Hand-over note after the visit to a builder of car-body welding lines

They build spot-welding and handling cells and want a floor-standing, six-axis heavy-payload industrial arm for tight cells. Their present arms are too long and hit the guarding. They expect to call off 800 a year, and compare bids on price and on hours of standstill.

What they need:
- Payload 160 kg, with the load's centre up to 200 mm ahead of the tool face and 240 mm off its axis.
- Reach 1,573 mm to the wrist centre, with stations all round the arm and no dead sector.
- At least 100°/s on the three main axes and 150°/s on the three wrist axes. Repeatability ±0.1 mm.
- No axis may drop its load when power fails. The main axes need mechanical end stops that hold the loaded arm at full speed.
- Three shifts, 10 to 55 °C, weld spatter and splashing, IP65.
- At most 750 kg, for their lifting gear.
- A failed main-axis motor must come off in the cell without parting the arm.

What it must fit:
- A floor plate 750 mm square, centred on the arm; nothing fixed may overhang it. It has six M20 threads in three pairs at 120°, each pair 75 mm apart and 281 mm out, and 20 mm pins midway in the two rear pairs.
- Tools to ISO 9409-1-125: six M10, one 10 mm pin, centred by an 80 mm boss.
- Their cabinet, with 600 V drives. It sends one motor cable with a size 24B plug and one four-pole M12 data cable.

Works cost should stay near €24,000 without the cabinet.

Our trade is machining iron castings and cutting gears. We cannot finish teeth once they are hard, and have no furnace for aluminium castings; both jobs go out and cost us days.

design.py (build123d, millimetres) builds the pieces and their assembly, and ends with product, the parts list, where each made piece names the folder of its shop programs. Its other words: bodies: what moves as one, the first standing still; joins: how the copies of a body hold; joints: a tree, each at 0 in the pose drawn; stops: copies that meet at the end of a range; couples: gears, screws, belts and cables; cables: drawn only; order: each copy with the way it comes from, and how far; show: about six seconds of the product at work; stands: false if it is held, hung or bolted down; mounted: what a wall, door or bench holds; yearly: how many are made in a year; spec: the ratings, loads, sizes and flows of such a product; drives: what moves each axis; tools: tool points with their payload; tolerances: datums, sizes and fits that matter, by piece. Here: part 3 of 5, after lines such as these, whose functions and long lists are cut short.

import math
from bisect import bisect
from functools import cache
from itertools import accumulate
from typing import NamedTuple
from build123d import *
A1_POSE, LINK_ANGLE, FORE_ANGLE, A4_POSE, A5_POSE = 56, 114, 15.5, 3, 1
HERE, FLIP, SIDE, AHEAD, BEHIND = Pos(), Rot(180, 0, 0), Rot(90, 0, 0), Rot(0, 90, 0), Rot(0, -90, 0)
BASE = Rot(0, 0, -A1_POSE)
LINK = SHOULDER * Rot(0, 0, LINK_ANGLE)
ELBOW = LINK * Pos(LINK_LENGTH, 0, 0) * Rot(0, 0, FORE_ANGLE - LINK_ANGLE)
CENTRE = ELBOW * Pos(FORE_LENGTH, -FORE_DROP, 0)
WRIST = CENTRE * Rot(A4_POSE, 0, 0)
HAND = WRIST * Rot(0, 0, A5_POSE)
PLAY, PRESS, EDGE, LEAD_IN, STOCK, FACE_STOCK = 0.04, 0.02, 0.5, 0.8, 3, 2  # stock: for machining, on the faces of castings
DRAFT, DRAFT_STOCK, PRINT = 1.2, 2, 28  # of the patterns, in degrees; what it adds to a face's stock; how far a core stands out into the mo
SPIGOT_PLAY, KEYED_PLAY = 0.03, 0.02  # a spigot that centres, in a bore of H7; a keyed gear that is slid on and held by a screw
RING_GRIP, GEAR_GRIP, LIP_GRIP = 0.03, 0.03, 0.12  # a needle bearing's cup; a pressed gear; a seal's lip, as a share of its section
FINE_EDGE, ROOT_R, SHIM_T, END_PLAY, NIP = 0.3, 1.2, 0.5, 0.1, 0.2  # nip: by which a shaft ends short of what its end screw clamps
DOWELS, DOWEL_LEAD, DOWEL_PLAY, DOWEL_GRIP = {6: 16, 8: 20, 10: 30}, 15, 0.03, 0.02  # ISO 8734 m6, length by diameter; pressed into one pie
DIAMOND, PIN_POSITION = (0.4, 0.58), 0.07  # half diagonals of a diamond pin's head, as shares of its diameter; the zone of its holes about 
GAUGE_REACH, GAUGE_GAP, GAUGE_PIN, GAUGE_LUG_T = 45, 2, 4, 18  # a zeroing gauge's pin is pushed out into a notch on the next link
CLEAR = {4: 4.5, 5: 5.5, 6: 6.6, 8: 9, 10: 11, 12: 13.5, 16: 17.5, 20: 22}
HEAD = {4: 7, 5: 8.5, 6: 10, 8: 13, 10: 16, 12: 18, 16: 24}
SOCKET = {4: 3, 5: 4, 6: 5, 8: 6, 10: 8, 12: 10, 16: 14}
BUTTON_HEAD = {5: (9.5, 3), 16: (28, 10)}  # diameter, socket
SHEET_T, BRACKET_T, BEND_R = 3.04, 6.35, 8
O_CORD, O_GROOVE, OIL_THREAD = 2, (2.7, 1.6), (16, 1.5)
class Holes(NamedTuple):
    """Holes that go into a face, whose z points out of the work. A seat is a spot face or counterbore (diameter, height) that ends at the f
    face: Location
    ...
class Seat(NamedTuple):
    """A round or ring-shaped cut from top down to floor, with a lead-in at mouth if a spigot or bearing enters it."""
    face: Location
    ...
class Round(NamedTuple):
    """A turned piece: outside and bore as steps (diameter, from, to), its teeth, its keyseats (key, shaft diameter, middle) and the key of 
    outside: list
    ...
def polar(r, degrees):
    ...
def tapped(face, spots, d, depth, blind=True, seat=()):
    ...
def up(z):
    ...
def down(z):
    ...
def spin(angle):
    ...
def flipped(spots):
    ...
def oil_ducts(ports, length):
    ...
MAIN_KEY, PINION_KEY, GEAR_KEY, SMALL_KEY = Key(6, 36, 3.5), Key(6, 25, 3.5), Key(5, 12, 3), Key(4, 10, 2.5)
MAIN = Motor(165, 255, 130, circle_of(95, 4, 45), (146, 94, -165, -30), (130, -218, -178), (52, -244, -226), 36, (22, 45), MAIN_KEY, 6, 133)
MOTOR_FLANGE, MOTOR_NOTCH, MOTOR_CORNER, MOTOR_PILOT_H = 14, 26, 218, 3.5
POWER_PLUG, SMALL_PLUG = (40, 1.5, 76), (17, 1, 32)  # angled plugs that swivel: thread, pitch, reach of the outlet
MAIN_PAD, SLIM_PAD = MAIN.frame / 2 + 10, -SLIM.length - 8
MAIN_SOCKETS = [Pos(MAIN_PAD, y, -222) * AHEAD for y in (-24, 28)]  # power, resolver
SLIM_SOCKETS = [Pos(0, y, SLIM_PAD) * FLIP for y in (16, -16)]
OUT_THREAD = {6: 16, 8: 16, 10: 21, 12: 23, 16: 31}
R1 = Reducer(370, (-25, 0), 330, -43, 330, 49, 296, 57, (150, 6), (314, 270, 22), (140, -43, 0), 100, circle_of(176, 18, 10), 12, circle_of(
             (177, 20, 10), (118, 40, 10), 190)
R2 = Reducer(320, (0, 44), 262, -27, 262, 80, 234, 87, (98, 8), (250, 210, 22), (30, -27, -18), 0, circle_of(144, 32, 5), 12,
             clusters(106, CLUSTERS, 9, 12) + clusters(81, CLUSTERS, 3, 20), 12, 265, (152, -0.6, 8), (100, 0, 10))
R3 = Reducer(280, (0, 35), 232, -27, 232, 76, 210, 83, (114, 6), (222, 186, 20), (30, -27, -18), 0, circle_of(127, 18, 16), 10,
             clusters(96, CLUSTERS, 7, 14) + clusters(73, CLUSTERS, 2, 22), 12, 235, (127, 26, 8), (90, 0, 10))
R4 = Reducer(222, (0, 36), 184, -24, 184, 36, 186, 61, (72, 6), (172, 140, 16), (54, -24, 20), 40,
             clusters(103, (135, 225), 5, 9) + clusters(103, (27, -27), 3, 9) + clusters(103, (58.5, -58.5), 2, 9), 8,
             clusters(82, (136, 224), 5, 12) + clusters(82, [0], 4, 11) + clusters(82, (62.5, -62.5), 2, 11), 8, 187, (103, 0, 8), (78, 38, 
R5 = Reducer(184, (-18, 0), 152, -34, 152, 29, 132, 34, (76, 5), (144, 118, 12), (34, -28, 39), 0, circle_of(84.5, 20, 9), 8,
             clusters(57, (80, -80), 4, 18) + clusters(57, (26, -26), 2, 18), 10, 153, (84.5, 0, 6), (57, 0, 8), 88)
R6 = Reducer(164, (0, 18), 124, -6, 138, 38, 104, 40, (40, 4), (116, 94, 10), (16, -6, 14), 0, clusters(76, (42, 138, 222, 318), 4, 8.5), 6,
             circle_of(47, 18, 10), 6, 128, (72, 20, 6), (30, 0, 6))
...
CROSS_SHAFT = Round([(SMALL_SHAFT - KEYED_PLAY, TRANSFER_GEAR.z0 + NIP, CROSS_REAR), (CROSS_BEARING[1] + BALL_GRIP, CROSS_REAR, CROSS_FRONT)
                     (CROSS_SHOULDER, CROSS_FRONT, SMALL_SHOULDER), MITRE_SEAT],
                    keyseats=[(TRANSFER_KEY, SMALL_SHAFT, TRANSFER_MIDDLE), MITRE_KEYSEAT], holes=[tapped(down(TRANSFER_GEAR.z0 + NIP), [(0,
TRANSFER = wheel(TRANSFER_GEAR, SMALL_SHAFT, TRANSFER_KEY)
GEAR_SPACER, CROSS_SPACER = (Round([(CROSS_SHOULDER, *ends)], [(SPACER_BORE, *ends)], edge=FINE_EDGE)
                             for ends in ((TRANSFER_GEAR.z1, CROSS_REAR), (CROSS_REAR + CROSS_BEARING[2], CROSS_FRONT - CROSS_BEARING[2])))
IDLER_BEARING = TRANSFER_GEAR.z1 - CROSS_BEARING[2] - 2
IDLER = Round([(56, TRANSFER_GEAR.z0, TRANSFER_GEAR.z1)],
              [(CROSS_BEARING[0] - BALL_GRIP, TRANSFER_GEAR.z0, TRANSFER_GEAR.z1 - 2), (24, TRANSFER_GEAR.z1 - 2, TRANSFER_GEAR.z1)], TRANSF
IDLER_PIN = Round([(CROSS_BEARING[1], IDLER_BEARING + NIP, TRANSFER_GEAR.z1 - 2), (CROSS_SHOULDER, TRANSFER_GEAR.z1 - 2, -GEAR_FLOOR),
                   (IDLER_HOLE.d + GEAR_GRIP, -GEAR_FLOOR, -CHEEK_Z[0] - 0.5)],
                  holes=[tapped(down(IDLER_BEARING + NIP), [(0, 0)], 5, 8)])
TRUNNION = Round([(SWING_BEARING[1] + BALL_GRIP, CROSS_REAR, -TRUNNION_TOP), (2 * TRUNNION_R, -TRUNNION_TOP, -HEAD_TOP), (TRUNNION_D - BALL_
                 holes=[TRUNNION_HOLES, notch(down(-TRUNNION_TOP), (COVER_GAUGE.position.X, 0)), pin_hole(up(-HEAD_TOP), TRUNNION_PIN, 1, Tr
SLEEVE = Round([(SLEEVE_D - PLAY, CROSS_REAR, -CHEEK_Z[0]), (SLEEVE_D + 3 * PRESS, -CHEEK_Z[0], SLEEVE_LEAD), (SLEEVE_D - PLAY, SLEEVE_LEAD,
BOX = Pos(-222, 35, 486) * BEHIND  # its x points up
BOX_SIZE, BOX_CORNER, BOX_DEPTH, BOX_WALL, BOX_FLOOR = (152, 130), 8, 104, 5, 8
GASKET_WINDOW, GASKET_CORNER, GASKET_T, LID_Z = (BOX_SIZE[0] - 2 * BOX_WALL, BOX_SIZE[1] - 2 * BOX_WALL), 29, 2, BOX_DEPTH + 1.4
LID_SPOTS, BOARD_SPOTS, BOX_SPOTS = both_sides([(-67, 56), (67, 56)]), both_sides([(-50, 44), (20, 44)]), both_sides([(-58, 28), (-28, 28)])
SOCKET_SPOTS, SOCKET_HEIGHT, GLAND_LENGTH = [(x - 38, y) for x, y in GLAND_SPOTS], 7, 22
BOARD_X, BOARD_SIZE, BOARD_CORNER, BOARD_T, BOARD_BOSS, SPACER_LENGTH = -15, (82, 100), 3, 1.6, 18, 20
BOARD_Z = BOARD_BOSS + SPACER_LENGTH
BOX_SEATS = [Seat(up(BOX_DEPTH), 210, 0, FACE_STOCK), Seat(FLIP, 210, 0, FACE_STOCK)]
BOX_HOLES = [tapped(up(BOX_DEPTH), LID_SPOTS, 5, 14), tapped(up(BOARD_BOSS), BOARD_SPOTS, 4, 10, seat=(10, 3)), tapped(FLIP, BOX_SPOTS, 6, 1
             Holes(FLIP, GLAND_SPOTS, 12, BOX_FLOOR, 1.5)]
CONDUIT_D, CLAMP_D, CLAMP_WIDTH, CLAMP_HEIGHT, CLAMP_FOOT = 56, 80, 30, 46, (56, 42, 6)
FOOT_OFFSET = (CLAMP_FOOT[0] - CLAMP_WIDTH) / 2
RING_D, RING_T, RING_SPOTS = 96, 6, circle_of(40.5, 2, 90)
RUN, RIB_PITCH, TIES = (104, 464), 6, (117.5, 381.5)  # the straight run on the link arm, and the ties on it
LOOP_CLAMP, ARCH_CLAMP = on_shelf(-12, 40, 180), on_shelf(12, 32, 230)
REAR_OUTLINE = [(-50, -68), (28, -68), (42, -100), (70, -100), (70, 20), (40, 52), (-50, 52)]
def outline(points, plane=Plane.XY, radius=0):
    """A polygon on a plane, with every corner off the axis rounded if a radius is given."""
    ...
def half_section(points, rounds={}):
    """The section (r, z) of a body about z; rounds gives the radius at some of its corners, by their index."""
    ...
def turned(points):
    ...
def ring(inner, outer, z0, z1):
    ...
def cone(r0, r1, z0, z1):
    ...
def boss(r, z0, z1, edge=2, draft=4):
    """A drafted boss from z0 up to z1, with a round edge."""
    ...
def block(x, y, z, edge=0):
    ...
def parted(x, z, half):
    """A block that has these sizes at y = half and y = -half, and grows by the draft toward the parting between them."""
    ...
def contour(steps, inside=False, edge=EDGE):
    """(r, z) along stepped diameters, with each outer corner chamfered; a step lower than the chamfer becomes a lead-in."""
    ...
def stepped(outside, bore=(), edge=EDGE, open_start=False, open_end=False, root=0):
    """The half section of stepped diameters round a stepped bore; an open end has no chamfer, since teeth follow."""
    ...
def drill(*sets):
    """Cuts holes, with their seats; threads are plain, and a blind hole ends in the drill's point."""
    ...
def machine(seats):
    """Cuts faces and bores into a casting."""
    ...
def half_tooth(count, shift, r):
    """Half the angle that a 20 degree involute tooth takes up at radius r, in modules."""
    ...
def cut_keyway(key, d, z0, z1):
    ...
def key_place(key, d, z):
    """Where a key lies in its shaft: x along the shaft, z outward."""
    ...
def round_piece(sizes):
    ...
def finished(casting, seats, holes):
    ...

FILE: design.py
# ---- Wrist
@cache
def wrist_outside():
    """As it leaves a pattern that is parted at y = 0."""
    x, y = A5_BUFFER_FOOT
    with BuildPart() as wrist:
        add(AHEAD * revolve(half_section(NECK, {3: 8, 4: 16}), Axis.Z, mode=Mode.PRIVATE))
        add(AHEAD * ring(0, R4.out_d, WRIST_REAR - 10, 0) & parted((WRIST_REAR - STOCK, FLANGE_FRONT + FACE_STOCK), (-R4.out_d, R4.out_d), R4_FLATS / 2))
        for r, top in ((PLATE_R, PLATE_Z[1] + FACE_STOCK), (HEAD_R, HEAD_TOP + STOCK)):
            add(ring(0, 2 * r, PLATE_Z[0] - 10, HEAD_TOP + 10) & parted((-PLATE_R - 5, PLATE_R + 5), (PLATE_Z[0] - STOCK, top), PLATE_R + 1))
        add(Pos(0, 0, 45) * AHEAD * boss(10, WRIST_REAR + 10, -62, 8, 2))  # rib under the A5 gauge
        with BuildPart():
            extrude(outline([(FLANGE_FRONT, x + y - FLANGE_FRONT), (FLANGE_FRONT, FLANGE_FRONT - x - y), (x + y, 0)]), A5_RAMP, both=True)
            add(parted((WRIST_REAR, -60), (-A5_RAMP / 2, A5_RAMP / 2), R4_FLATS / 2), mode=Mode.INTERSECT)
            add(AHEAD * ring(0, SCREW_FACE_D - 1, WRIST_REAR, 0), mode=Mode.INTERSECT)
    return wrist.part


@cache
def wrist_core():
    neck = [(NECK_BORE - 2 * STOCK, WRIST_REAR - PRINT - 10, NECK_SHOULDER - FACE_STOCK), (NECK_THROAT[0] - 2 * FACE_STOCK, NECK_SHOULDER - FACE_STOCK, NECK_THROAT[1]),
            (MITRE_ROOM_D, NECK_THROAT[1], -19)]
    bottom, top, neck_r = PLATE_Z[0] - PRINT, HEAD_TOP + PRINT, TRUNNION_D / 2 - STOCK
    with BuildPart() as core:
        add(turned([(0, bottom - 10), (HEAD_ROOM_R, bottom - 10), (HEAD_ROOM_R, 30), (32, 33), (neck_r, 33.5), (neck_r, top + 10), (0, top + 10)]))
        add([AHEAD * ring(0, *step) for step in neck])
        add(parted((WRIST_REAR - PRINT, PLATE_R), (bottom, top), PLATE_R), mode=Mode.INTERSECT)
    return core.part


@cache
def wrist_casting():
    return wrist_outside() - wrist_core()


def make_wrist_body():
    return finished(wrist_casting(), [*WRIST_SEATS, WRIST_GROOVE], WRIST_HOLES)


@cache
def swing_outside():
    """As it leaves a pattern that is parted at y = 0."""
    front, half = A6_SEAT + STOCK, RING_R + 3
    with BuildPart() as swing:
        with BuildSketch(Plane.XY.offset(RING_Z[0] - 10)) as plan:
            Polygon(*flipped(SWING_HEAD[:0:-1]), *SWING_HEAD, align=None)
            fillet([v for v in plan.vertices() if v.X < 150], 12)
        extrude(amount=CHEEK_Z[0] - RING_Z[0] + 20)
        with BuildPart():
            with BuildSketch(Plane.XY.offset(RING_Z[0] - 10)) as bridge:
                Polygon(*flipped(BRIDGE), *BRIDGE[::-1], align=None)
                fillet([v for v in bridge.vertices() if BRIDGE[0][0] < v.X < BRIDGE[-1][0]], 60)
            extrude(amount=RING_Z[1] - RING_Z[0] + 20)
            add(parted((0, front), (RING_Z[0] - 20, RING_Z[1] - 3), half), mode=Mode.INTERSECT)
        add(parted((0, front), (RING_Z[0] + 4, CHEEK_Z[0] + STOCK), half), mode=Mode.INTERSECT)
        add(AHEAD * turned([(0, 0), (140, 0), (114, 92), (89, 140), (R6.flange_d / 2, A6_SEAT), (R6.flange_d / 2, front + 10), (0, front + 10)]), mode=Mode.INTERSECT)
        add(ring(0, 2 * RING_R, RING_Z[0] - 10, RING_Z[1] + 10) & parted((-half, half), (RING_Z[0] - STOCK, RING_Z[1] - 2), half))
    return swing.part


@cache
def swing_cores():
    """One for the A5 ring, and one for the room of the A6 gears."""
    mouth, front, top = R6.body_d / 2 - STOCK, A6_SEAT + PRINT, CHEEK_Z[0] + PRINT
    with BuildPart() as room:
        add(Pos(CROSS_X, 0, 0) * turned([(0, -68), (SWING_ROOM_R, -66), (SWING_ROOM_R, SLEEVE_FOOT - 6), (SLEEVE_D / 2 - FACE_STOCK, SLEEVE_FOOT - 5),
                                         (SLEEVE_D / 2 - FACE_STOCK, top + 10), (0, top + 10)]))
        add(AHEAD * turned([(0, CROSS_X), (SWING_ROOM_R - 1, CROSS_X), (SWING_ROOM_R + 2, 135), (40, 148), (mouth, 156), (mouth, front + 10), (0, front + 10)]))
        add(parted((0, front), (RING_Z[0], top), RING_R), mode=Mode.INTERSECT)
    bore = ring(0, R5.nose_d - 2 * STOCK - 1, RING_Z[0] - PRINT - 10, 0) & parted((-RING_R, RING_R), (RING_Z[0] - PRINT, RING_Z[1] + PRINT / 2), RING_R)
    return [bore, room.part]


@cache
def swing_casting():
    return swing_outside() - swing_cores()


def make_swing_housing():
    return finished(swing_casting(), SWING_SEATS, [*SWING_HOLES, *A6_OIL, *oil_ducts(A6_OIL, 42)])


def oval(z, size=1):
    """The outline of cheek and cover, scaled about its middle."""
    rear = [(OVAL_X + OVAL_AXES[0] * x, OVAL_AXES[1] * y) for x, y in (polar(1, a) for a in (180, 150, 120, 90))]
    upper = rear + OVAL_FRONT
    middle = (upper[0][0] + upper[-1][0]) / 2
    points = [Vector(middle + (x - middle) * (1 + size) / 2, y * size, z) for x, y in upper + flipped(upper[-2:0:-1])]
    run = [0, *accumulate(math.dist(a, b) for a, b in zip(upper + flipped(upper[-2:0:-1]), upper[1:] + flipped(upper[-2::-1])))]
    return Wire([Edge.make_spline(points, periodic=True, parameters=run)])


def gear_pocket(r, z0, z1, draft):
    with BuildSketch(Plane.XY.offset(z0)) as plan:
        with Locations((TRANSFER_DISTANCE, 0)):
            SlotCenterToCenter(CROSS_X, 2 * r)
    return Solid.extrude_taper(plan.sketch.face(), (0, 0, z1 - z0), draft)


@cache
def cheek_casting():
    with BuildPart() as cheek:
        add(Solid.make_loft([oval(CHEEK_Z[0] - FACE_STOCK, 0.97), oval(CHEEK_Z[1] + FACE_STOCK)], ruled=True))
        add(Pos(-SEAL_BOSS_SHIFT, 0, 0) * cone(SEAL_BOSS_R - 0.5, SEAL_BOSS_R, SEAL_BOSS_Z - FACE_STOCK, CHEEK_Z[0]))
        add(gear_pocket(GEAR_POCKET_R - STOCK, GEAR_FLOOR + FACE_STOCK, CHEEK_Z[1] + 3, -3), mode=Mode.SUBTRACT)
        add([cone(GEAR_POCKET_R - 5, GEAR_POCKET_R - 4, 60, 92), Pos(CROSS_X, 0, 0) * cone(SLEEVE_D / 2 - 3, SLEEVE_D / 2 - 2, 70, 92)], mode=Mode.SUBTRACT)
    return cheek.part


def make_gear_cheek():
    return finished(cheek_casting(), [*CHEEK_SEATS, CHEEK_GROOVE], CHEEK_HOLES)


@cache
def cover_casting():
    with BuildPart() as cover:
        add(Solid.make_loft([oval(CHEEK_Z[1] + z, size) for z, size in COVER_RINGS]))
        add(gear_pocket(GEAR_POCKET_R + 2, CHEEK_Z[1] - 3, CHEEK_Z[1] + COVER_HOLLOW, 20), mode=Mode.SUBTRACT)
    return cover.part


def make_oval_cover():
    return finished(cover_casting(), COVER_SEATS, COVER_HOLES)


def make_tool_flange():
    return round_piece(TOOL_FLANGE)


# ---- Gears and shafts
def make_a1_pinion():
    return round_piece(A1_PINION)


def make_centre_gear():
    return round_piece(CENTRE_GEAR)


def make_input_pinion():
    return round_piece(INPUT_PINION)


def make_wrist_pinion(axis):
    return round_piece(WRIST_PINIONS[axis])


def make_wrist_wheel(axis):
    return round_piece(WRIST_WHEELS[axis])


def make_tube_shaft():
    return round_piece(TUBE_SHAFT)


def make_neck_spacer():
    return round_piece(NECK_SPACER)


def make_inner_shaft():
    return round_piece(INNER_SHAFT)


def make_cross_shaft():
    return round_piece(CROSS_SHAFT)


def make_transfer_gear():
    return round_piece(TRANSFER)


def make_gear_spacer():
    return round_piece(GEAR_SPACER)


def make_cross_spacer():
    return round_piece(CROSS_SPACER)


def make_idler_gear():
    return round_piece(IDLER)


def make_idler_pin():
    return round_piece(IDLER_PIN)


def make_trunnion():
    return round_piece(TRUNNION)


def make_bearing_sleeve():
    return round_piece(SLEEVE)


def on_cone(mitre, along, height):
    """(r, z) of a point at a fraction of the cone distance, so many modules above the pitch cone."""
    r, rise = mitre.module * mitre.count / 2, height * mitre.module * math.sqrt(0.5)
    return along * (r + rise), along * (rise - r)


def mitre_toe(mitre):
    return 1 - mitre.face / (mitre.module * mitre.count * math.sqrt(0.5))


def mitre_blank(mitre):
    """The outside of the turned blank, from its back to its front."""
    toe, heel = mitre_toe(mitre), on_cone(mitre, 1, -1.6)
    dish = on_cone(mitre, toe, 1)
    return [(mitre.hub / 2, -mitre.back), (mitre.hub / 2, heel[1]), heel, on_cone(mitre, 1, 1), dish, (dish[0] - dish[1] - mitre.front, -mitre.front)]


def mitre_flank(mitre, height):
    """A point of the involute flank at the heel, so many modules above the pitch cone, with the gap's middle on +x. It lies in the plane that touches the back cone."""
    count, (r, z) = mitre.count * math.sqrt(2), on_cone(mitre, 1, height)
    point = Vector(*polar(r, 180 / mitre.count - math.sqrt(2) * half_tooth(count, 0, count / 2 + height)), z)
    return point * (mitre.module * mitre.count / (point.X - point.Z))


def mitre_gap(mitre, along):
    """The outline of one tooth gap at a fraction of the cone distance."""
    left = [mitre_flank(mitre, height) * along for height in MITRE_HEIGHTS]
    right = [Vector(p.X, -p.Y, p.Z) for p in left[::-1]]
    return Wire([Edge.make_spline(left), Edge.make_line(left[-1], right[0]), Edge.make_spline(right), Edge.make_line(right[-1], left[0])])


def make_mitre_gear(mitre):
    with BuildPart() as gear:
        revolve(half_section(mitre_blank(mitre) + contour([(mitre.bore, -mitre.back, -mitre.front)], True, FINE_EDGE)[::-1]), Axis.Z)
        cutter = Solid.make_loft([mitre_gap(mitre, along) for along in (mitre_toe(mitre) - 0.1, 1.1)], ruled=True)
        add([Rot(0, 0, (k + 0.5) * 360 / mitre.count) * cutter for k in range(mitre.count)], mode=Mode.SUBTRACT)
        cut_keyway(mitre.key, mitre.bore, -mitre.back, 0)
    return gear.part


# ---- Converter box and sheet pieces
@cache
def box_casting():
    top = BOX_DEPTH + FACE_STOCK
    with BuildPart() as box:
        with BuildSketch(Plane.XY.offset(top)):
            RectangleRounded(*BOX_SIZE, BOX_CORNER)
        extrude(amount=-top - FACE_STOCK, taper=1.2)
        with BuildSketch(Plane.XY.offset(top)) as room:
            RectangleRounded(*GASKET_WINDOW, 4)
            with Locations(*((x * 1.07, y * 1.08) for x, y in LID_SPOTS)):
                RectangleRounded(22, 22, 5, mode=Mode.SUBTRACT)
            fillet([v for v in room.vertices() if abs(v.X) > BOX_SIZE[0] / 2 - BOX_WALL - 0.1 or abs(v.Y) > BOX_SIZE[1] / 2 - BOX_WALL - 0.1], 5)
        extrude(amount=BOX_FLOOR - top, taper=1.2, mode=Mode.SUBTRACT)
        add([Pos(x, y, 0) * boss(6, BOX_FLOOR - 1, BOARD_BOSS + FACE_STOCK, 1) for x, y in BOARD_SPOTS + BOX_SPOTS])
    return box.part


def make_converter_box():
    return finished(box_casting(), BOX_SEATS, BOX_HOLES)


def make_box_lid():
    with BuildPart() as lid:
        with BuildSketch():
            RectangleRounded(*BOX_SIZE, BOX_CORNER)
            with Locations(*LID_SPOTS):
                Circle(CLEAR[5] / 2, mode=Mode.SUBTRACT)
        extrude(amount=SHEET_T)
    return lid.part


def make_lid_gasket():
    with BuildPart() as gasket:
        with BuildSketch():
            RectangleRounded(*BOX_SIZE, BOX_CORNER)
            RectangleRounded(*GASKET_WINDOW, GASKET_CORNER, mode=Mode.SUBTRACT)
            with Locations(*LID_SPOTS):
                Circle(CLEAR[5] / 2, mode=Mode.SUBTRACT)
        extrude(amount=GASKET_T)
    return gasket.part


def make_converter_board():
    with BuildPart() as board:
        with BuildSketch():
            with Locations((BOARD_X, 0)):
                RectangleRounded(*BOARD_SIZE, BOARD_CORNER)
            with Locations(*BOARD_SPOTS):
                Circle(4.3 / 2, mode=Mode.SUBTRACT)
        extrude(amount=BOARD_T)
    return board.part


def make_angle(angle):
    bend, x0, x1 = BEND_R + BRACKET_T, angle.foot[0][0], angle.foot[-1][0]
    with BuildPart() as bracket:
        with BuildSketch() as foot:
            Polygon((x0, -bend), *angle.foot, (x1, -bend), align=None)
            fillet([v for v in foot.vertices() if v.Y < -bend - 10], 4)
            with Locations(*angle.foot_holes[0]):
                Circle(angle.foot_holes[1] / 2, mode=Mode.SUBTRACT)
        extrude(amount=BRACKET_T)
        with BuildSketch(Plane.XZ) as shelf:
            Polygon((x1, bend), *angle.shelf, (x0, bend), align=None)
            fillet([v for v in shelf.vertices() if v.Y > bend + 10], 4)
            with Locations(*angle.shelf_holes[0]):
                Circle(angle.shelf_holes[1] / 2, mode=Mode.SUBTRACT)
        extrude(amount=BRACKET_T)
        with BuildSketch(Plane.YZ.offset(x0)):
            with Locations((-bend, bend)):
                Circle(bend)
                Circle(BEND_R, mode=Mode.SUBTRACT)
            Rectangle(bend, bend, align=(Align.MAX, Align.MIN), mode=Mode.INTERSECT)
        extrude(amount=x1 - x0)
    return bracket.part


def make_harness_holder():
    with BuildPart() as plate:
        with BuildSketch() as plan:
            Circle(HOLDER_R)
            for x, y in HOLDER_SPOTS:
                SlotCenterPoint((x / 2, y / 2), (x, y), 22)
            fillet([v for v in plan.vertices() if abs(math.hypot(v.X, v.Y) - HOLDER_R) < 0.01 and any(math.dist((v.X, v.Y), spot) < 25 for spot in HOLDER_SPOTS)], 5)
            Circle(HOLDER_BORE / 2, mode=Mode.SUBTRACT)
            with Locations(*HOLDER_SPOTS):
                Circle(CLEAR[8] / 2, mode=Mode.SUBTRACT)
        extrude(amount=BRACKET_T)
    return plate.part


def make_clamp_plate():
    with BuildPart() as plate:
        with BuildSketch():
            with Locations((CLAMP_PLATE_X, 0)):
                RectangleRounded(*CLAMP_PLATE, 4)
            for spots, d in ((CLAMP_SCREWS, CLEAR[8]), (LINK_EARTH.spots, CLEAR[6])):
                with Locations(*spots):
                    Circle(d / 2, mode=Mode.SUBTRACT)
        extrude(amount=SHEET_T)
    return plate.part


def make_hatch():
    with BuildPart() as hatch:
        with BuildSketch():
            Circle(HATCH_R)
            with Locations(*HATCH_SPOTS):
                Circle(CLEAR[6] / 2, mode=Mode.SUBTRACT)
            with Locations(VENT_SPOT):
                Circle((VENT_THREAD[0] + 0.2) / 2, mode=Mode.SUBTRACT)
        extrude(amount=SHEET_T)
    return hatch.part


def make_rear_plate():
    with BuildPart() as plate:
        extrude(outline(REAR_OUTLINE, radius=8), BRACKET_T)
        drill(*(Holes(up(BRACKET_T), spots, d, BRACKET_T) for spots, d in (([(0, 0)], CONDUIT_D + 2), (REAR_SPOTS, CLEAR[8]), (RING_SPOTS, CLEAR[6]))))
    return plate.part


# ---- Bought units
FLOOR_WASHER, FRONT_SEAL, CHEEK_SEAL = (21, 37, 3), (10.7, 18, 1.5), (8.7, 14, 1)  # bore, outside, thickness
LUG_T, LUG_BARREL, LUG_REACH = 1.7, 5.5, 18
SEAL_SQUEEZE, SEAL_COLLAR = 0.045, 5  # squeeze: as a share of the hole


def spigot(d):
    return d - SPIGOT_PLAY


def make_ring(inner, outer, z0, z1, edge=0.3):
    with BuildPart() as piece:
        revolve(stepped([(outer, z0, z1)], [(inner, z0, z1)], edge), Axis.Z)
    return piece.part


def socket_recess(across, top, depth):
    with BuildSketch(Plane.XY.offset(top)) as sketch:
        RegularPolygon(across / 2, 6, major_radius=False)
    extrude(sketch.sketch, -depth, mode=Mode.SUBTRACT)


@cache
def make_screw(d, length):
    """ISO 4762."""
    with BuildPart() as screw:
        revolve(half_section([(0, -length), (d / 2 - 0.5, -length), (d / 2, 0.5 - length), (d / 2, 0), (HEAD[d] / 2, 0), (HEAD[d] / 2, 0.9 * d),
                              (HEAD[d] / 2 - 0.1 * d, d), (0, d)]), Axis.Z)
        socket_recess(SOCKET[d], d, 0.55 * d)
    return screw.part


def make_button_screw(d, length):
    """ISO 7380."""
    (head, key), top = BUTTON_HEAD[d], 0.55 * d
    with BuildPart() as screw:
        revolve(half_section([(0, -length), (d / 2, -length), (d / 2, 0), (head / 2, 0), (head / 2, 0.12 * d), (0.4 * head, 0.38 * d), (0.44 * d, top), (0, top)]), Axis.Z)
        socket_recess(key, top, 0.32 * d)
    return screw.part


def make_washer(bore, outside, thickness):
    return make_ring(bore, outside, 0, thickness, 0.1)


def make_floor_bolt():  # M20 x 60; what goes into the floor plate is left off
    with BuildPart() as bolt:
        with BuildSketch():
            RegularPolygon(15, 6, major_radius=False)
        extrude(amount=12.5)
        revolve(half_section([(0, 0), (18, 0), (18, 10.5), (14.5, 12.5), (0, 12.5)]), Axis.Z, mode=Mode.INTERSECT)
        add(ring(0, 20, -FOOT_H - FLOOR_WASHER[2], 0))
    return bolt.part


def make_nut(d, across, height):
    with BuildPart() as nut:
        with BuildSketch():
            RegularPolygon(across / 2, 6, major_radius=False)
            Circle(d / 2, mode=Mode.SUBTRACT)
        extrude(amount=height)
    return nut.part


def make_dowel(d):
    with BuildPart() as pin:
        with Locations((0, 0, d / 5)):
            Cylinder(d / 2, DOWELS[d] - d / 5, align=(Align.CENTER, Align.CENTER, Align.MIN))
        fillet(pin.edges().sort_by(Axis.Z)[-1], 0.08 * d)
        Cone(d / 2 - d / 5 * math.tan(math.radians(DOWEL_LEAD)), d / 2, d / 5, align=(Align.CENTER, Align.CENTER, Align.MIN))
    return pin.part


def make_diamond_pin(d):
    """Its head is relieved toward x, so that it clocks a joint and leaves the centring to the pilot; an undercut parts it from the shank."""
    middle = DOWELS[d] / 2
    with BuildPart() as pin:
        revolve(stepped([(d, 0, middle - 1), (0.75 * d, middle - 1, middle + 1), (d, middle + 1, DOWELS[d])]), Axis.Z)
        with BuildSketch(Plane.XY.offset(middle)):
            Circle(d)
            Polygon((DIAMOND[0] * d, 0), (0, DIAMOND[1] * d), (-DIAMOND[0] * d, 0), (0, -DIAMOND[1] * d), align=None, mode=Mode.SUBTRACT)
        extrude(amount=DOWELS[d], mode=Mode.SUBTRACT)
    return pin.part


def make_key(key):
    with BuildPart() as piece:
        with BuildSketch():
            if key.form == "B":
                Rectangle(key.length, key.w)
            else:
                SlotOverall(key.length, key.w)
        extrude(amount=key.w)
    return piece.part


def make_o_ring(bore):
    with BuildPart() as seal:
        Torus((bore + O_CORD) / 2, O_CORD / 2)
    return seal.part


def o_groove(bore, way):
    middle = bore + O_CORD
    return ring(middle - O_GROOVE[0], middle + O_GROOVE[0], *sorted((0, way * O_GROOVE[1])))


def o_place(way):
    return up(way * (O_GROOVE[1] - O_CORD / 2))


def make_shaft_seal(inner, outer, width):
    with BuildPart() as seal:
        r0, r1 = inner / 2, outer / 2
        revolve(half_section([(r1, 0), (r1, width), (r0 + 1, width), (r0 - LIP_GRIP * (r1 - r0), 2), (r0 + 2.5, 1), (r0 + 3, width - 2), (r1 - 2, width - 2),
                              (r1 - 2, 0)]), Axis.Z)
    return seal.part


def race(bearing):
    return bearing[1] + 0.32 * (bearing[0] - bearing[1])


def make_inner_ring(bearing):
    return make_ring(bearing[1], race(bearing), 0, bearing[2], 0.5)


def make_outer_ring(bearing):
    return make_ring(race(bearing) + 0.1, bearing[0], 0, bearing[2], 0.5)


def make_needle_bearing(bearing):
    return make_ring(bearing[1] + 0.08, bearing[0], 0, bearing[2])


def motor_threads(motor):
    if motor is MAIN:
        return [Holes(place, [(0, 0)], d, 10, pitch) for place, (d, pitch, _) in zip(MAIN_SOCKETS, (POWER_PLUG, SMALL_PLUG))]
    return [Holes(place, [(0, 0)], SMALL_PLUG[0], 10, SMALL_PLUG[1]) for place in SLIM_SOCKETS] + [tapped(HERE, motor.spots, 5, 14, blind=False)]

def make_motor_housing(motor):
    half, (stator, _, s0, s1), (brake, b0, b1), (resolver, r0, r1) = motor.frame / 2, motor.stator, motor.brake, motor.resolver
    with BuildPart() as housing:
        if motor is MAIN:
            with BuildSketch():
                Rectangle(motor.frame, motor.frame)
                Circle(MOTOR_CORNER / 2, mode=Mode.INTERSECT)
            extrude(amount=-MOTOR_FLANGE)
            with BuildSketch(Plane.XY.offset(-MOTOR_FLANGE)) as case:
                Rectangle(motor.frame, motor.frame)
                with GridLocations(motor.frame, motor.frame, 2, 2):
                    RectangleRounded(2 * MOTOR_NOTCH, 2 * MOTOR_NOTCH, 10, mode=Mode.SUBTRACT)
                fillet([v for v in case.vertices() if max(abs(v.X), abs(v.Y)) > half - 0.1], 4)
            extrude(amount=MOTOR_FLANGE - motor.length)
            chamfer(housing.faces().sort_by(Axis.Z)[0].edges(), 2.5)
            add(block((half - 4, MAIN_PAD), (-50, 44), (-248, -196), 2))
            drill(Holes(down(-MOTOR_FLANGE), motor.spots, CLEAR[10], MOTOR_FLANGE))
        else:
            revolve(stepped([(motor.frame, -motor.length, 0)], edge=2), Axis.Z)
            add(block((-14, 14), (-30, 30), (SLIM_PAD, 3 - motor.length), 1.5))
        add(ring(0, spigot(motor.pilot), -1, MOTOR_PILOT_H))
        room = [(resolver, r0 - 2, r1), (motor.shaft + 0.1, r1, b0), (brake, b0, b1), (motor.shaft + 0.1, b1, s0), (stator, s0, s1),
                (motor.shaft + 0.1, s1, MOTOR_PILOT_H)]
        add([turned([(0, r0 - 2), *((d / 2, z) for d, z0, z1 in room for z in (z0, z1)), (0, MOTOR_PILOT_H)]), o_groove(motor.o_ring, -1)], mode=Mode.SUBTRACT)
        drill(*motor_threads(motor))
    return housing.part


def make_stator(motor):
    outside, bore, z0, z1 = motor.stator
    return make_ring(bore, outside, z0, z1)


def make_brake(motor):
    return make_ring(motor.shaft + 0.2, *motor.brake)


def make_resolver(motor):
    return make_ring(16.4, *motor.resolver)


def rotor_thread(motor):
    return tapped(up(-motor.socket[1]), [(0, 0)], motor.screw, 15, blind=False)


def make_rotor(motor):
    _, bore, z0, z1 = motor.stator
    with BuildPart() as rotor:
        revolve(stepped([(16, motor.resolver[1], motor.resolver[2] + 1), (motor.shaft, motor.resolver[2] + 1, z0 + 4), (bore - 1.6, z0 + 4, z1 - 4),
                         (motor.shaft, z1 - 4, 0)]), Axis.Z)
        machine([Seat(HERE, motor.socket[0], -motor.socket[1], 0)])
        add(cone(motor.socket[0] / 2, motor.socket[0] / 2 + ROOT_R + 0.3, -ROOT_R - 0.3, 0), mode=Mode.SUBTRACT)
        cut_keyway(motor.key, motor.socket[0], -motor.socket[1], 0)
        drill(rotor_thread(motor))
    return rotor.part


def neck_of(reducer):
    """Diameter under the output seal, and where the front main bearing ends."""
    return min(reducer.out_d, reducer.bearing[0] - 12), min(reducer.out - OUT_THREAD[reducer.out_screw] - 3, reducer.front - SEAL_WIDTH - 2)


def bearing_places(reducer):
    return [up(reducer.back + (8 if reducer is R5 else 0)), up(neck_of(reducer)[1] - reducer.bearing[2])]


def case_holes(reducer):
    z0, z1 = reducer.flange
    return Holes(up(z1) if z1 else down(z0), reducer.case_spots, CLEAR[reducer.case_screw], z1 - z0)


def out_threads(reducer):
    return tapped(up(reducer.out), reducer.out_spots, reducer.out_screw, OUT_THREAD[reducer.out_screw] - 1, blind=False)


def zero_slot(r0, r1, z0, z1):
    return spin(A4_ZERO) * block((r0, r1), (-ZERO_SLOT[0] / 2, ZERO_SLOT[0] / 2), (z0, z1))


def make_reducer_case(reducer):
    (z0, z1), (outer, inner, width) = reducer.flange, reducer.bearing
    rear, front = (place.position.Z for place in bearing_places(reducer))
    outside = [(spigot(reducer.body_d), reducer.back, z0), (reducer.flange_d, z0, z1), (spigot(reducer.nose_d), z1, reducer.front)]
    with BuildPart() as case:
        revolve(stepped([step for step in outside if step[2] > step[1]],
                        [(outer, reducer.back, rear + width), (race(reducer.bearing) + 4, rear + width, front), (outer, front, reducer.front)], LEAD_IN), Axis.Z)
        if reducer is R5:
            add(ring(0, outer + 3, reducer.back, rear - 2))
        if reducer is R6:
            side = [(R6_FLATS / 2, reducer.back), (R6_FLATS / 2, z0), (reducer.nose_d / 2 + EDGE, z1), (reducer.nose_d / 2 + EDGE, reducer.front)]
            extrude(outline(side + [(-y, z) for y, z in side[::-1]], Plane.YZ), R6_FLATS / 2, both=True, mode=Mode.INTERSECT)
        add(o_groove(reducer.o_ring, case_way(reducer)), mode=Mode.SUBTRACT)
        if reducer is R4:
            add(up(reducer.front) * zero_slot(outer / 2 + 9, reducer.flange_d / 2, -ZERO_SLOT[1], 0), mode=Mode.SUBTRACT)
        if reducer is R5:  # a slot to lever it out by
            add(spin(-52) * block((reducer.flange_d / 2 - 4, reducer.flange_d / 2), (-30, 30), (-4, 0)), mode=Mode.SUBTRACT)
        drill(case_holes(reducer), pin_hole(HERE, reducer.case_pin, -case_way(reducer), True),
              *([Holes(up(reducer.front), [A6_ZERO], 6, 8, blind=True)] if reducer is R6 else []))
    return case.part


def crank_places():
    return [Rot(0, 0, a) * Pos(CRANK_RADIUS, 0, 0) for a in (0, 120, 240)]


def make_reducer_carrier(reducer):
    neck, shoulder = neck_of(reducer)
    rear, (pilot, rise), (nest, n0, n1) = bearing_places(reducer)[0].position.Z, reducer.pilot, reducer.nest
    face = [(neck, shoulder + 0.5, reducer.out)] if neck == reducer.out_d else [(neck, shoulder + 0.5, reducer.front + 0.6),
            (reducer.out_d, reducer.front + 0.6, reducer.out)]
    with BuildPart() as carrier:
        revolve(stepped([(reducer.bearing[1] - 0.1, rear, shoulder + 0.5), *face, (spigot(pilot), reducer.out, reducer.out + rise)]), Axis.Z)
        add(ring(0, nest + 0.1, n0, n1), mode=Mode.SUBTRACT)
        if reducer.hollow:
            add([ring(0, reducer.hollow, rear, reducer.out + rise), ring(0, nest + COLLAR[0] + 0.1, rear + COLLAR[2] - 0.1, rear + COLLAR[2] + COLLAR[1] + 0.1)],
                mode=Mode.SUBTRACT)
        if reducer is R4:
            add(ring(0, race(NECK_BEARING) + 8, reducer.out, reducer.out + rise), mode=Mode.SUBTRACT)
            add(zero_slot(reducer.out_d / 2 - ZERO_SLOT[1], reducer.out_d / 2, reducer.front, reducer.front + 12), mode=Mode.SUBTRACT)
            add([spin(a) * block((R4_FLATS / 2, reducer.out_d), (-50, 50), (R4_FLATS_FROM, reducer.out)) for a in (90, 270)], mode=Mode.SUBTRACT)
        if reducer in (R2, R3):
            add([boss(23, reducer.out, reducer.out + rise + 5)])
            add([place * ring(0, CRANK_D + 0.1, rear, CRANK_GEAR.z1 + CRANK_LENGTH + 1) for place in crank_places()], mode=Mode.SUBTRACT)
        if reducer is R2:
            add([place * ring(0, 48, reducer.out + 1, reducer.out + rise) for place in crank_places()], mode=Mode.SUBTRACT)
        if reducer.out_ring:
            add(up(reducer.out) * o_groove(reducer.out_ring, -1), mode=Mode.SUBTRACT)
        drill(out_threads(reducer), pin_hole(up(reducer.out), reducer.out_pin, 1, True))
    return carrier.part


def make_main_bearing(reducer):
    return make_ring(reducer.bearing[1], reducer.bearing[0], 0, reducer.bearing[2], 1)


def make_output_seal(reducer):
    return make_shaft_seal(neck_of(reducer)[0], reducer.bearing[0], SEAL_WIDTH)


def make_crank():
    return round_piece(Round([(0, CRANK_GEAR.z0, CRANK_GEAR.z1), (CRANK_D, CRANK_GEAR.z1, CRANK_GEAR.z1 + CRANK_LENGTH)], gear=CRANK_GEAR))


def collared(reducer, z0, collar, z1):
    """The steps of a hollow reducer's input, with the bearing that holds it in the carrier."""
    return [(reducer.nest[0], z0, collar), (reducer.nest[0] + COLLAR[0], collar, collar + COLLAR[1]), (reducer.nest[0], collar + COLLAR[1], z1)]


A1_INPUT_THREADS = tapped(up(CENTRE_GEAR_Z), CENTRE_GEAR_HOLES.spots, 6, 15, blind=False)
A1_INPUT = Round([*collared(R1, A1_SEAT_Z + 1, A1_SEAT_Z - R1.back - COLLAR[2] - COLLAR[1], CENTRE_GEAR_Z),
                  (spigot(CENTRE_GEAR.bore[0][0]), CENTRE_GEAR_Z, CENTRE_GEAR_Z + 5)], [(TUBE_D + 6, A1_SEAT_Z + 1, CENTRE_GEAR_Z + 5)], holes=[A1_INPUT_THREADS])
A4_INPUT = Round([(WHEEL_BORES[4][0] + 2 * PRESS, WHEEL_4, WHEEL_4 + WHEEL_WIDTH),
                  *collared(R4, WHEEL_4 + WHEEL_WIDTH, A4_SEAT + R4.back + COLLAR[2], A4_SEAT + R4.nest[2] - 1)],
                 [(TUBE_NEEDLES[0] - RING_GRIP, WHEEL_4, WHEEL_4 + TUBE_NEEDLES[2] + 1), (34, WHEEL_4 + TUBE_NEEDLES[2] + 1, A4_SEAT + R4.nest[2] - 1)],
                 keyseats=[(GEAR_KEY, WHEEL_BORES[4][0], WHEEL_4 + WHEEL_WIDTH / 2)])
# No pressing force passes through a reducer. The A4 wheel is pressed on while the reducer is loose, its input backed through the carrier's bore.
# The mitre gear of A5 slides onto its key, and an end screw, tightened to 35 N m, clamps it and its shim to the shoulder;
# that of A6 is drawn onto its seat by a screw in the centre thread
A5_INPUT_END, MITRE_WASHER = -BIG_MITRE.front - NIP, (13, 35, 5)  # DIN 6340: bore, outside, thickness
CENTRE_THREADS = {5: tapped(up(A5_INPUT_END), [(0, 0)], 12, 22), 6: tapped(up(MITRE_SEAT[2]), [(0, 0)], 5, 12)}
A5_INPUT = Round([(R5.nest[0], RING_Z[0] + R5.nest[1] + 1, BIG_SHOULDER), (BIG_MITRE.bore - KEYED_PLAY, BIG_SHOULDER, A5_INPUT_END)],
                 keyseats=[(GEAR_KEY, BIG_MITRE.bore, -(BIG_MITRE.front + BIG_MITRE.back) / 2)], holes=[CENTRE_THREADS[5]])
A6_INPUT = Round([(R6.nest[0], CROSS_X - A6_SEAT - R6.nest[2] + 1, SMALL_SHOULDER), MITRE_SEAT], keyseats=[MITRE_KEYSEAT], holes=[CENTRE_THREADS[6]])


def outlet(plug):
    """Where the cable leaves an angled plug."""
    return Pos(plug[2], 0, plug[0] / 2 + 4) * AHEAD


def make_motor_plug(sizes):
    d, _, reach = sizes
    with BuildPart() as plug:
        revolve(stepped([(d, -9, 0), (d + 4, 0, d + 7)]), Axis.Z)
        add(outlet(sizes) * revolve(stepped([(d + 1, -reach, -8), (d - 3, -8, 0)]), Axis.Z, mode=Mode.PRIVATE))
    return plug.part


INLET_HOLES = Holes(up(INLET_FLANGE), INLET_SPOTS, CLEAR[4], INLET_FLANGE)


def make_motor_connector():
    with BuildPart() as inlet:
        for size, corner, height in ((INLET_SIZE, 4, INLET_FLANGE), ((43, 120), 4, 29), ((34, 110), 3.5, -INLET_DEPTH)):
            with BuildSketch():
                RectangleRounded(*size, corner)
            extrude(amount=height)
        add(block((-17, 17), (-55, 55), (16, 40), 2), mode=Mode.SUBTRACT)
        drill(INLET_HOLES)
    return inlet.part


def make_data_connector():
    with BuildPart() as socket:
        revolve(stepped([(DATA_THREAD[0], -DATA_DEPTH, 0), (20, 0, 4)], edge=0.4), Axis.Z)
        add(ring(8.4, 12, -5, 4), mode=Mode.SUBTRACT)
    return socket.part


def make_earth_lug():
    with BuildPart() as lug:
        with BuildSketch():
            Circle(5)
            Rectangle(LUG_REACH - 6, LUG_BARREL - 1, align=(Align.MIN, Align.CENTER))
            Circle(3.2, mode=Mode.SUBTRACT)
        extrude(amount=LUG_T)
        add(up(LUG_BARREL / 2 + 0.1) * AHEAD * ring(0, LUG_BARREL, LUG_REACH - 8, LUG_REACH))
    return lug.part


def make_cable_seal(d, length, cables):
    """A split plug with a collar; it is squeezed into a hole of this diameter, and closes on each cable."""
    with BuildPart() as seal:
        revolve(stepped([(d * (1 + SEAL_SQUEEZE), -length, 0), (d * (1 + 3 * SEAL_SQUEEZE), 0, SEAL_COLLAR)], edge=1.5), Axis.Z)
        drill(*(Holes(up(SEAL_COLLAR), [spot], size, length + SEAL_COLLAR) for spot, size in cables.values()))
    return seal.part


def make_vent():
    with BuildPart() as vent:
        revolve(stepped([(VENT_THREAD[0], -10, 0), (17, 0, 7.5)], edge=0.8), Axis.Z)
    return vent.part


def make_gland():
    with BuildPart() as gland:
        with BuildSketch():
            RegularPolygon(7.5, 6, major_radius=False)
        extrude(amount=3.5)
        revolve(half_section([(0, -8), (6, -8), (6, 5.5), (8.35, 5.5), (8.35, 16), (6, GLAND_LENGTH), (0, GLAND_LENGTH)]), Axis.Z)
        add(ring(0, 6.5, -8, GLAND_LENGTH), mode=Mode.SUBTRACT)
    return gland.part


def make_oil_plug():
    """DIN 908 M16x1.5."""
    with BuildPart() as plug:
        revolve(stepped([(16, -12, 0), (21, 0, 3)]), Axis.Z)
        socket_recess(8, 3, 7.5)
    return plug.part


def make_flush_plug(d):
    """DIN 906 M16x1.5, or ISO 4026 M8x10."""
    with BuildPart() as plug:
        revolve(stepped([(d, -10, 0)]), Axis.Z)
        socket_recess(d / 2, 0, 5)
    return plug.part


def make_gauge():
    with BuildPart() as gauge:
        revolve(stepped([(12, -7, 0), (19, 0, 8)], edge=0.8), Axis.Z)
        add(turned([(0, -GAUGE_REACH), (GAUGE_PIN / 2, GAUGE_PIN / 2 - GAUGE_REACH), (GAUGE_PIN / 2, 0), (0, 0)]))
        add(block((-8, 8), (-0.8, 0.8), (6, 8)), mode=Mode.SUBTRACT)
    return gauge.part


def make_buffer(d, length, stud, reach, edge):
    with BuildPart() as buffer:
        revolve(half_section([(0, -reach), (stud / 2, -reach), (stud / 2, 0), (d / 2, 0), (d / 2, length), (0, length)], {4: edge}), Axis.Z)
    return buffer.part


def make_slide_strip():
    with BuildPart() as strip:
        Box(STRIP[1], STRIP[0], DOG_SLEEVE[2], align=(Align.MAX, Align.CENTER, Align.CENTER))
        chamfer(strip.faces().sort_by(Axis.X)[0].edges().filter_by(Axis.Y), EDGE)
    return strip.part


def make_tube_spring():
    outside, bore, length = TUBE_SPRING
    return make_ring(bore, outside, 0, length, 1)


def make_conduit_clamp():
    length, width, foot = CLAMP_FOOT
    with BuildPart() as clamp:
        with BuildSketch():
            with Locations((FOOT_OFFSET, 0)):
                RectangleRounded(length, width, 4)
        extrude(amount=foot)
        with BuildSketch(Plane.YZ.offset(-CLAMP_WIDTH / 2)):
            with Locations((0, CLAMP_HEIGHT)):
                Circle(CLAMP_D / 2)
                RectangleRounded(CLAMP_D + 8, 20, 3)
            Polygon((4 - width / 2, 1), (width / 2 - 4, 1), (30, 28), (-30, 28), align=None)
            with Locations((0, CLAMP_HEIGHT)):
                Circle(CONDUIT_D / 2, mode=Mode.SUBTRACT)
        extrude(amount=CLAMP_WIDTH)
        drill(Holes(up(foot), CLAMP_SCREWS, CLEAR[8], foot))
    return clamp.part


def make_conduit_ring():
    with BuildPart() as holder:
        revolve(stepped([(RING_D, 0, RING_T), (68, RING_T, 28)], [(CONDUIT_D + 0.5, 0, 28)], 1), Axis.Z)
        drill(Holes(up(RING_T), RING_SPOTS, CLEAR[6], RING_T))
    return holder.part


def make_cable_tie():
    return make_ring(CONDUIT_D, CONDUIT_D + 2.4, 0, 2.5)


def make_conduit_run():
    r = CONDUIT_D / 2
    ribs = [(r - dip, z + step) for z in range(RUN[0], RUN[1], RIB_PITCH) for dip, step in ((2.5, 0), (0, 1.5), (0, 4), (2.5, 5.5))]
    with BuildPart() as conduit:
        add(turned([(r - 4, RUN[0]), *ribs, (r - 4, ribs[-1][1])]))
    return conduit.part


# ---- Where everything lies
def mate_angle(gear, angle, mate, toward):
    """How a gear must be turned to mesh with one that stands at angle and sees it in the direction toward."""
    return toward + 180 + 180 / mate.count - (angle - toward) * gear.count / mate.count


def shaft_frame(body, toward_apex, tooth, turn=0):
    return body * Location(Plane((0, 0, 0), x_dir=tooth, z_dir=toward_apex)) * Rot(0, 0, turn)


def swivelled(socket, toward):
    return Location(Plane(socket.position, x_dir=Plane(toward).z_dir, z_dir=Plane(socket).z_dir))


A2_OUT, A3_OUT = LINK * up(A2_SEAT), LINK * ELBOW_HUB * up(A3_SEAT)
FRONT = ELBOW * MOUTH
CASES = {1: A1_CASE, 2: A2_CASE, 3: ELBOW * A3_CASE, 4: FRONT * up(FRONT_LENGTH), 5: HAND * A5_CASE, 6: HAND * A6_CASE}
CARRIERS = {1: BASE * A1_CASE, 2: A2_OUT, 3: A3_OUT, 4: WRIST * Pos(A4_SEAT, 0, 0) * AHEAD, 5: WRIST * A5_CASE, 6: HAND * A6_CASE}
REDUCERS = {1: R1, 2: R2, 3: R3, 4: R4, 5: R5, 6: R6}
MOTORS = {1: A1_MOTOR * FLIP, 2: A2_MOTOR, 3: ELBOW * A3_MOTOR,
          **{axis: FRONT * Pos(x, y, 0) * spin({4: 120, 5: 240, 6: 90}[axis]) for axis, (x, y) in WRIST_MOTOR_SPOTS.items()}}
SMALL_HALF, BIG_HALF = 180 / SMALL_MITRE.count, 180 / BIG_MITRE.count
CROSS_1_ANGLE = 180 + SMALL_HALF + A5_POSE
IDLER_ANGLE = mate_angle(TRANSFER_GEAR, CROSS_1_ANGLE, TRANSFER_GEAR, 0)
CROSS_2_ANGLE = mate_angle(TRANSFER_GEAR, IDLER_ANGLE, TRANSFER_GEAR, 0)
WHEEL_ANGLES = {4: 0, 5: A4_POSE, 6: 180 + A4_POSE}
A4_IN, TUBE, INNER = (CENTRE * AHEAD * spin(WHEEL_ANGLES[axis]) for axis in (4, 5, 6))
A5_IN = shaft_frame(WRIST, (0, 0, 1), (-1, 0, 0), BIG_HALF)
CROSS_1, IDLER_AT, CROSS_2 = (HAND * FLIP * Pos(k * TRANSFER_DISTANCE, 0, 0) * spin(a) for k, a in enumerate((CROSS_1_ANGLE, IDLER_ANGLE, CROSS_2_ANGLE)))
A6_IN = shaft_frame(HAND * Pos(CROSS_X, 0, 0), (-1, 0, 0), (0, 0, 1), SMALL_HALF - CROSS_2_ANGLE)
ROTORS = {1: Pos(*A1_MOTOR.position) * FLIP * spin(mate_angle(CENTRE_GEAR_TEETH, 0, A1_PINION_GEAR, -A1_MOTOR_AZIMUTH)), 2: A2_OUT * up(-MOTOR_BEHIND),
          3: A3_OUT * up(-MOTOR_BEHIND),
          **{axis: FRONT * Pos(x, y, 0) * spin(mate_angle(WRIST_WHEELS[axis].gear, WHEEL_ANGLES[axis], WRIST_PINIONS[axis].gear, WRIST_PAIRS[axis][2]))
             for axis, (x, y) in WRIST_MOTOR_SPOTS.items()}}
CRANKS = {axis: [CARRIERS[axis] * place * spin(mate_angle(SUN_GEAR, 0, CRANK_GEAR, 120 * k) - 120 * k) for k, place in enumerate(crank_places())] for axis in (2, 3)}
MAIN_AXES, WRIST_AXES = (1, 2, 3), (4, 5, 6)
OUTLETS = {1: MOTORS[1], 2: MOTORS[2], 3: MOTORS[3] * Rot(-45, 0, 0), **{axis: ELBOW * Rot(-90, 0, 0) for axis in WRIST_AXES}}  # the plugs are swivelled to their z
PLUGS = {axis: [swivelled(MOTORS[axis] * socket, OUTLETS[axis]) for socket in (MAIN_SOCKETS if axis in MAIN_AXES else SLIM_SOCKETS)] for axis in MOTORS}
PINIONS = {1: A1_PINION, 2: INPUT_PINION, 3: INPUT_PINION, **WRIST_PINIONS}
PLATE = BASE * PANEL
INLETS = [PLATE * Pos(x, y, SHEET_T) for x, y in (INLET_AT, DATA_AT)]
EARTH_LUGS = [*(place * spin(180) for place in EARTH_HOLES.places()), ELBOW * FORE_EARTH.face * spin(-90), *(BASE * place * spin(turn) for place, turn in zip(BASE_EARTH.places(), (60, -60))),
              *(LINK * place * spin(turn) for place, turn in zip(LINK_EARTH.places(SHEET_T), (-45, 45)))]
HATCH_AT, DOG_AT, HARNESS_AT = ELBOW * HATCH, BASE * SLIDE, up(HOLDER_Z + BRACKET_T)
VENT_AT = HATCH_AT * Pos(*VENT_SPOT, 0)
ARCH_AT, TRAY_AT = ELBOW * ARCH_BRACKET, BASE * up(TRAY_Z)
CLAMPS = [LOOP_BRACKET * LOOP_CLAMP, *(LINK * Pos(x, 0, CLAMP_PAD) for x in CLAMP_X), ARCH_AT * ARCH_CLAMP, TRAY_AT * TRAY_CLAMP]
GRIP_AT = CLAMPS[4] * Location(Plane((-CLAMP_WIDTH / 2, 0, CLAMP_HEIGHT), x_dir=(0, -1, 0), z_dir=(-1, 0, 0)))
GRIP_CABLES = {name: ((COIL_PACKING * x, COIL_PACKING * y), d) for name, ((x, y), d) in TUBE_CABLES.items()}
RUN_AT = LINK * up(CLAMP_PAD + CLAMP_HEIGHT) * AHEAD
RING_AT = REAR_PLATE * up(BRACKET_T)
FLANGE_AT = CASES[6] * up(R6.out)
OIL_PORT = HAND * COVER_HOLES[1].face


def on(frame, holes, lift=0):
    return [frame * place for place in holes.places(lift)]


def at_spots(frame, spots, z=0):
    return [frame * Pos(x, y, z) for x, y in spots]


def keys(frame, sizes, *which):
    return [frame * key_place(*sizes.keyseats[k]) for k in which or [0]]


CROSS_RINGS = [frame * up(z) for frame in (CROSS_1, CROSS_2) for z in (CROSS_FRONT - CROSS_BEARING[2], CROSS_REAR)] + [IDLER_AT * up(IDLER_BEARING)]
SHAFT_ENDS = [CROSS_1 * down(TRANSFER_GEAR.z0), CROSS_2 * down(TRANSFER_GEAR.z0), IDLER_AT * down(IDLER_BEARING)]
END_WASHER_T, SEALING_RING_T = 1.2, 1.5
DOWEL_SIZES = {"Large": 10, "Medium": 8, "Small": 6}
DOWELLED = {  # by kind: the piece that they are pressed into, and their places
    "Large diamond pin": [("Base", on(BASE, A1_OUT_DOWEL)), ("Skirt", A1_CASE_DOWEL.places() + COLUMN_DOWEL.places()),
                          ("Link arm", on(LINK, A2_OUT_DOWEL) + on(LINK, A3_OUT_DOWEL)), ("Forearm housing", on(ELBOW, FRONT_DOWEL))],
    "Medium diamond pin": [("Column", A2_CASE_DOWEL.places()), ("Forearm housing", on(ELBOW, A3_CASE_DOWEL)), ("Forearm front", on(FRONT, A4_CASE_DOWEL)),
                           ("Wrist body", on(WRIST, A4_OUT_DOWEL) + on(WRIST, A5_OUT_DOWEL))],
    "Small dowel": [("Gear cheek", on(HAND, COVER_DOWELS)[:1])],
    "Small diamond pin": [("Wrist body", on(WRIST, TRUNNION_DOWEL)), ("Swing housing", on(HAND, A5_CASE_DOWEL) + on(HAND, A6_CASE_DOWEL)),
                          ("Gear cheek", [on(HAND, COVER_DOWELS)[1] * spin(COVER_LINE)]),
                          ("Tool flange", [FLANGE_AT * spin(R6.out_pin[1]) * Pos(R6.out_pin[0], 0, -1) * FLIP])],
}

AT = {
    "Base": [BASE], "Connector plate": [PLATE], "Cable tube": [BASE], "Skirt": [HERE], "Stop bracket": [HERE], "Column": [HERE], "Link arm": [LINK],
    "Forearm housing": [ELBOW], "Forearm front": [FRONT],
    "Wrist body": [WRIST], "Swing housing": [HAND], "Gear cheek": [HAND], "Oval cover": [HAND], "Tool flange": [FLANGE_AT],
    "A1 pinion": [ROTORS[1]], "Centre gear": [up(CENTRE_GEAR_Z)], "Input pinion": [ROTORS[2], ROTORS[3]], **{f"A{axis} pinion": [ROTORS[axis]] for axis in WRIST_AXES},
    "A4 wheel": [A4_IN], "A5 wheel": [TUBE], "A6 wheel": [INNER], "Tube shaft": [TUBE], "Inner shaft": [INNER], "Cross shaft": [CROSS_1, CROSS_2],
    "Large mitre gear": [TUBE, A5_IN], "Small mitre gear": [INNER, CROSS_1, CROSS_2, A6_IN], "Transfer gear": [CROSS_1, CROSS_2], "Idler gear": [IDLER_AT],
    "Idler pin": [IDLER_AT], "Gear spacer": [CROSS_1, CROSS_2, INNER * up(TUBE_NOSE - TRANSFER_GEAR.z1)], "Cross spacer": [CROSS_1, CROSS_2],
    "Trunnion": [WRIST * FLIP], "Bearing sleeve": [HAND * Pos(CROSS_X, 0, 0) * FLIP],
    "Converter box": [BOX], "Lid gasket": [BOX * up(BOX_DEPTH)], "Box lid": [BOX * up(LID_Z)], "Converter board": [BOX * up(BOARD_Z)], "Box bracket": [BOX_BRACKET],
    "Loop bracket": [LOOP_BRACKET], "Arch bracket": [ARCH_AT], "Rear plate": [REAR_PLATE],
    **{f"{size} motor {part}": [(ROTORS if part == "rotor" else MOTORS)[axis] for axis in axes] for size, axes in (("Main", MAIN_AXES), ("Wrist", WRIST_AXES))
       for part in ("housing", "stator", "rotor", "brake", "resolver")},
    "Main motor O-ring": [MOTORS[axis] * o_place(-1) for axis in MAIN_AXES], "Wrist motor O-ring": [MOTORS[axis] * o_place(-1) for axis in WRIST_AXES],
    "Power plug": [PLUGS[axis][0] for axis in MAIN_AXES], "Wrist power plug": [PLUGS[axis][0] for axis in WRIST_AXES], "Resolver plug": [PLUGS[axis][1] for axis in MOTORS],

    **{f"A{axis} {part}": places for axis, reducer in REDUCERS.items() for part, places in (
        ("reducer case", [CASES[axis]]), ("reducer carrier", [CARRIERS[axis]]), ("main bearing", [CASES[axis] * place for place in bearing_places(reducer)]),
        ("output seal", [CASES[axis] * up(reducer.front - SEAL_WIDTH - 1)]), ("O-ring", [CASES[axis] * o_place(case_way(reducer))]),
        ("case screw", on(CASES[axis], case_holes(reducer))))},
    **{f"A{axis} carrier O-ring": [CARRIERS[axis] * up(reducer.out) * o_place(-1)] for axis, reducer in REDUCERS.items() if reducer.out_ring},
    "Column O-ring": [SKIRT_GROOVE.face * o_place(-1)], "Trunnion O-ring": [WRIST * WRIST_GROOVE.face * o_place(-1)],
    "Sleeve O-ring": [HAND * CHEEK_GROOVE.face * o_place(-1)],
    "A1 reducer input": [HERE], "A2 reducer crank": CRANKS[2], "A3 reducer crank": CRANKS[3], "A4 reducer input": [A4_IN], "A5 reducer input": [A5_IN],
    "A6 reducer input": [A6_IN],
    "A1 carrier screw": on(BASE, A1_OUT_HOLES), "A2 carrier screw": on(LINK, A2_OUT_HOLES), "A3 carrier screw": on(LINK, A3_OUT_HOLES),
    "A4 carrier screw": on(WRIST, A4_OUT_HOLES), "A5 carrier screw": on(WRIST, A5_OUT_HOLES), "A6 carrier screw": on(FLANGE_AT, FLANGE_SCREW_HOLES),
    **{f"Neck bearing {part} ring": [TUBE * up(NECK_FRONT), TUBE * up(NECK_REAR)] for part in ("inner", "outer")}, "Neck spacer": [TUBE],
    **{f"Cross bearing {part} ring": CROSS_RINGS for part in ("inner", "outer")},
    **{f"Swing bearing {part} ring": [HAND * up(CHEEK_Z[0])] for part in ("inner", "outer")},
    "Needle bearing": [TUBE * up(TUBE_NOSE - NEEDLES[2] - 0.5), TUBE * up(WHEEL_5 + 0.5)], "Tube needle bearing": [A4_IN * up(WHEEL_4 + 0.5)],
    "Thrust bearing": [INNER * up(TUBE_NOSE)], "Thrust washer": [INNER * up(WHEEL_5 - WASHER_T + 0.1)], "Tube seal": [up(SEAL_Z)],
    "Swing seal": [HAND * down(CHEEK_Z[0])],
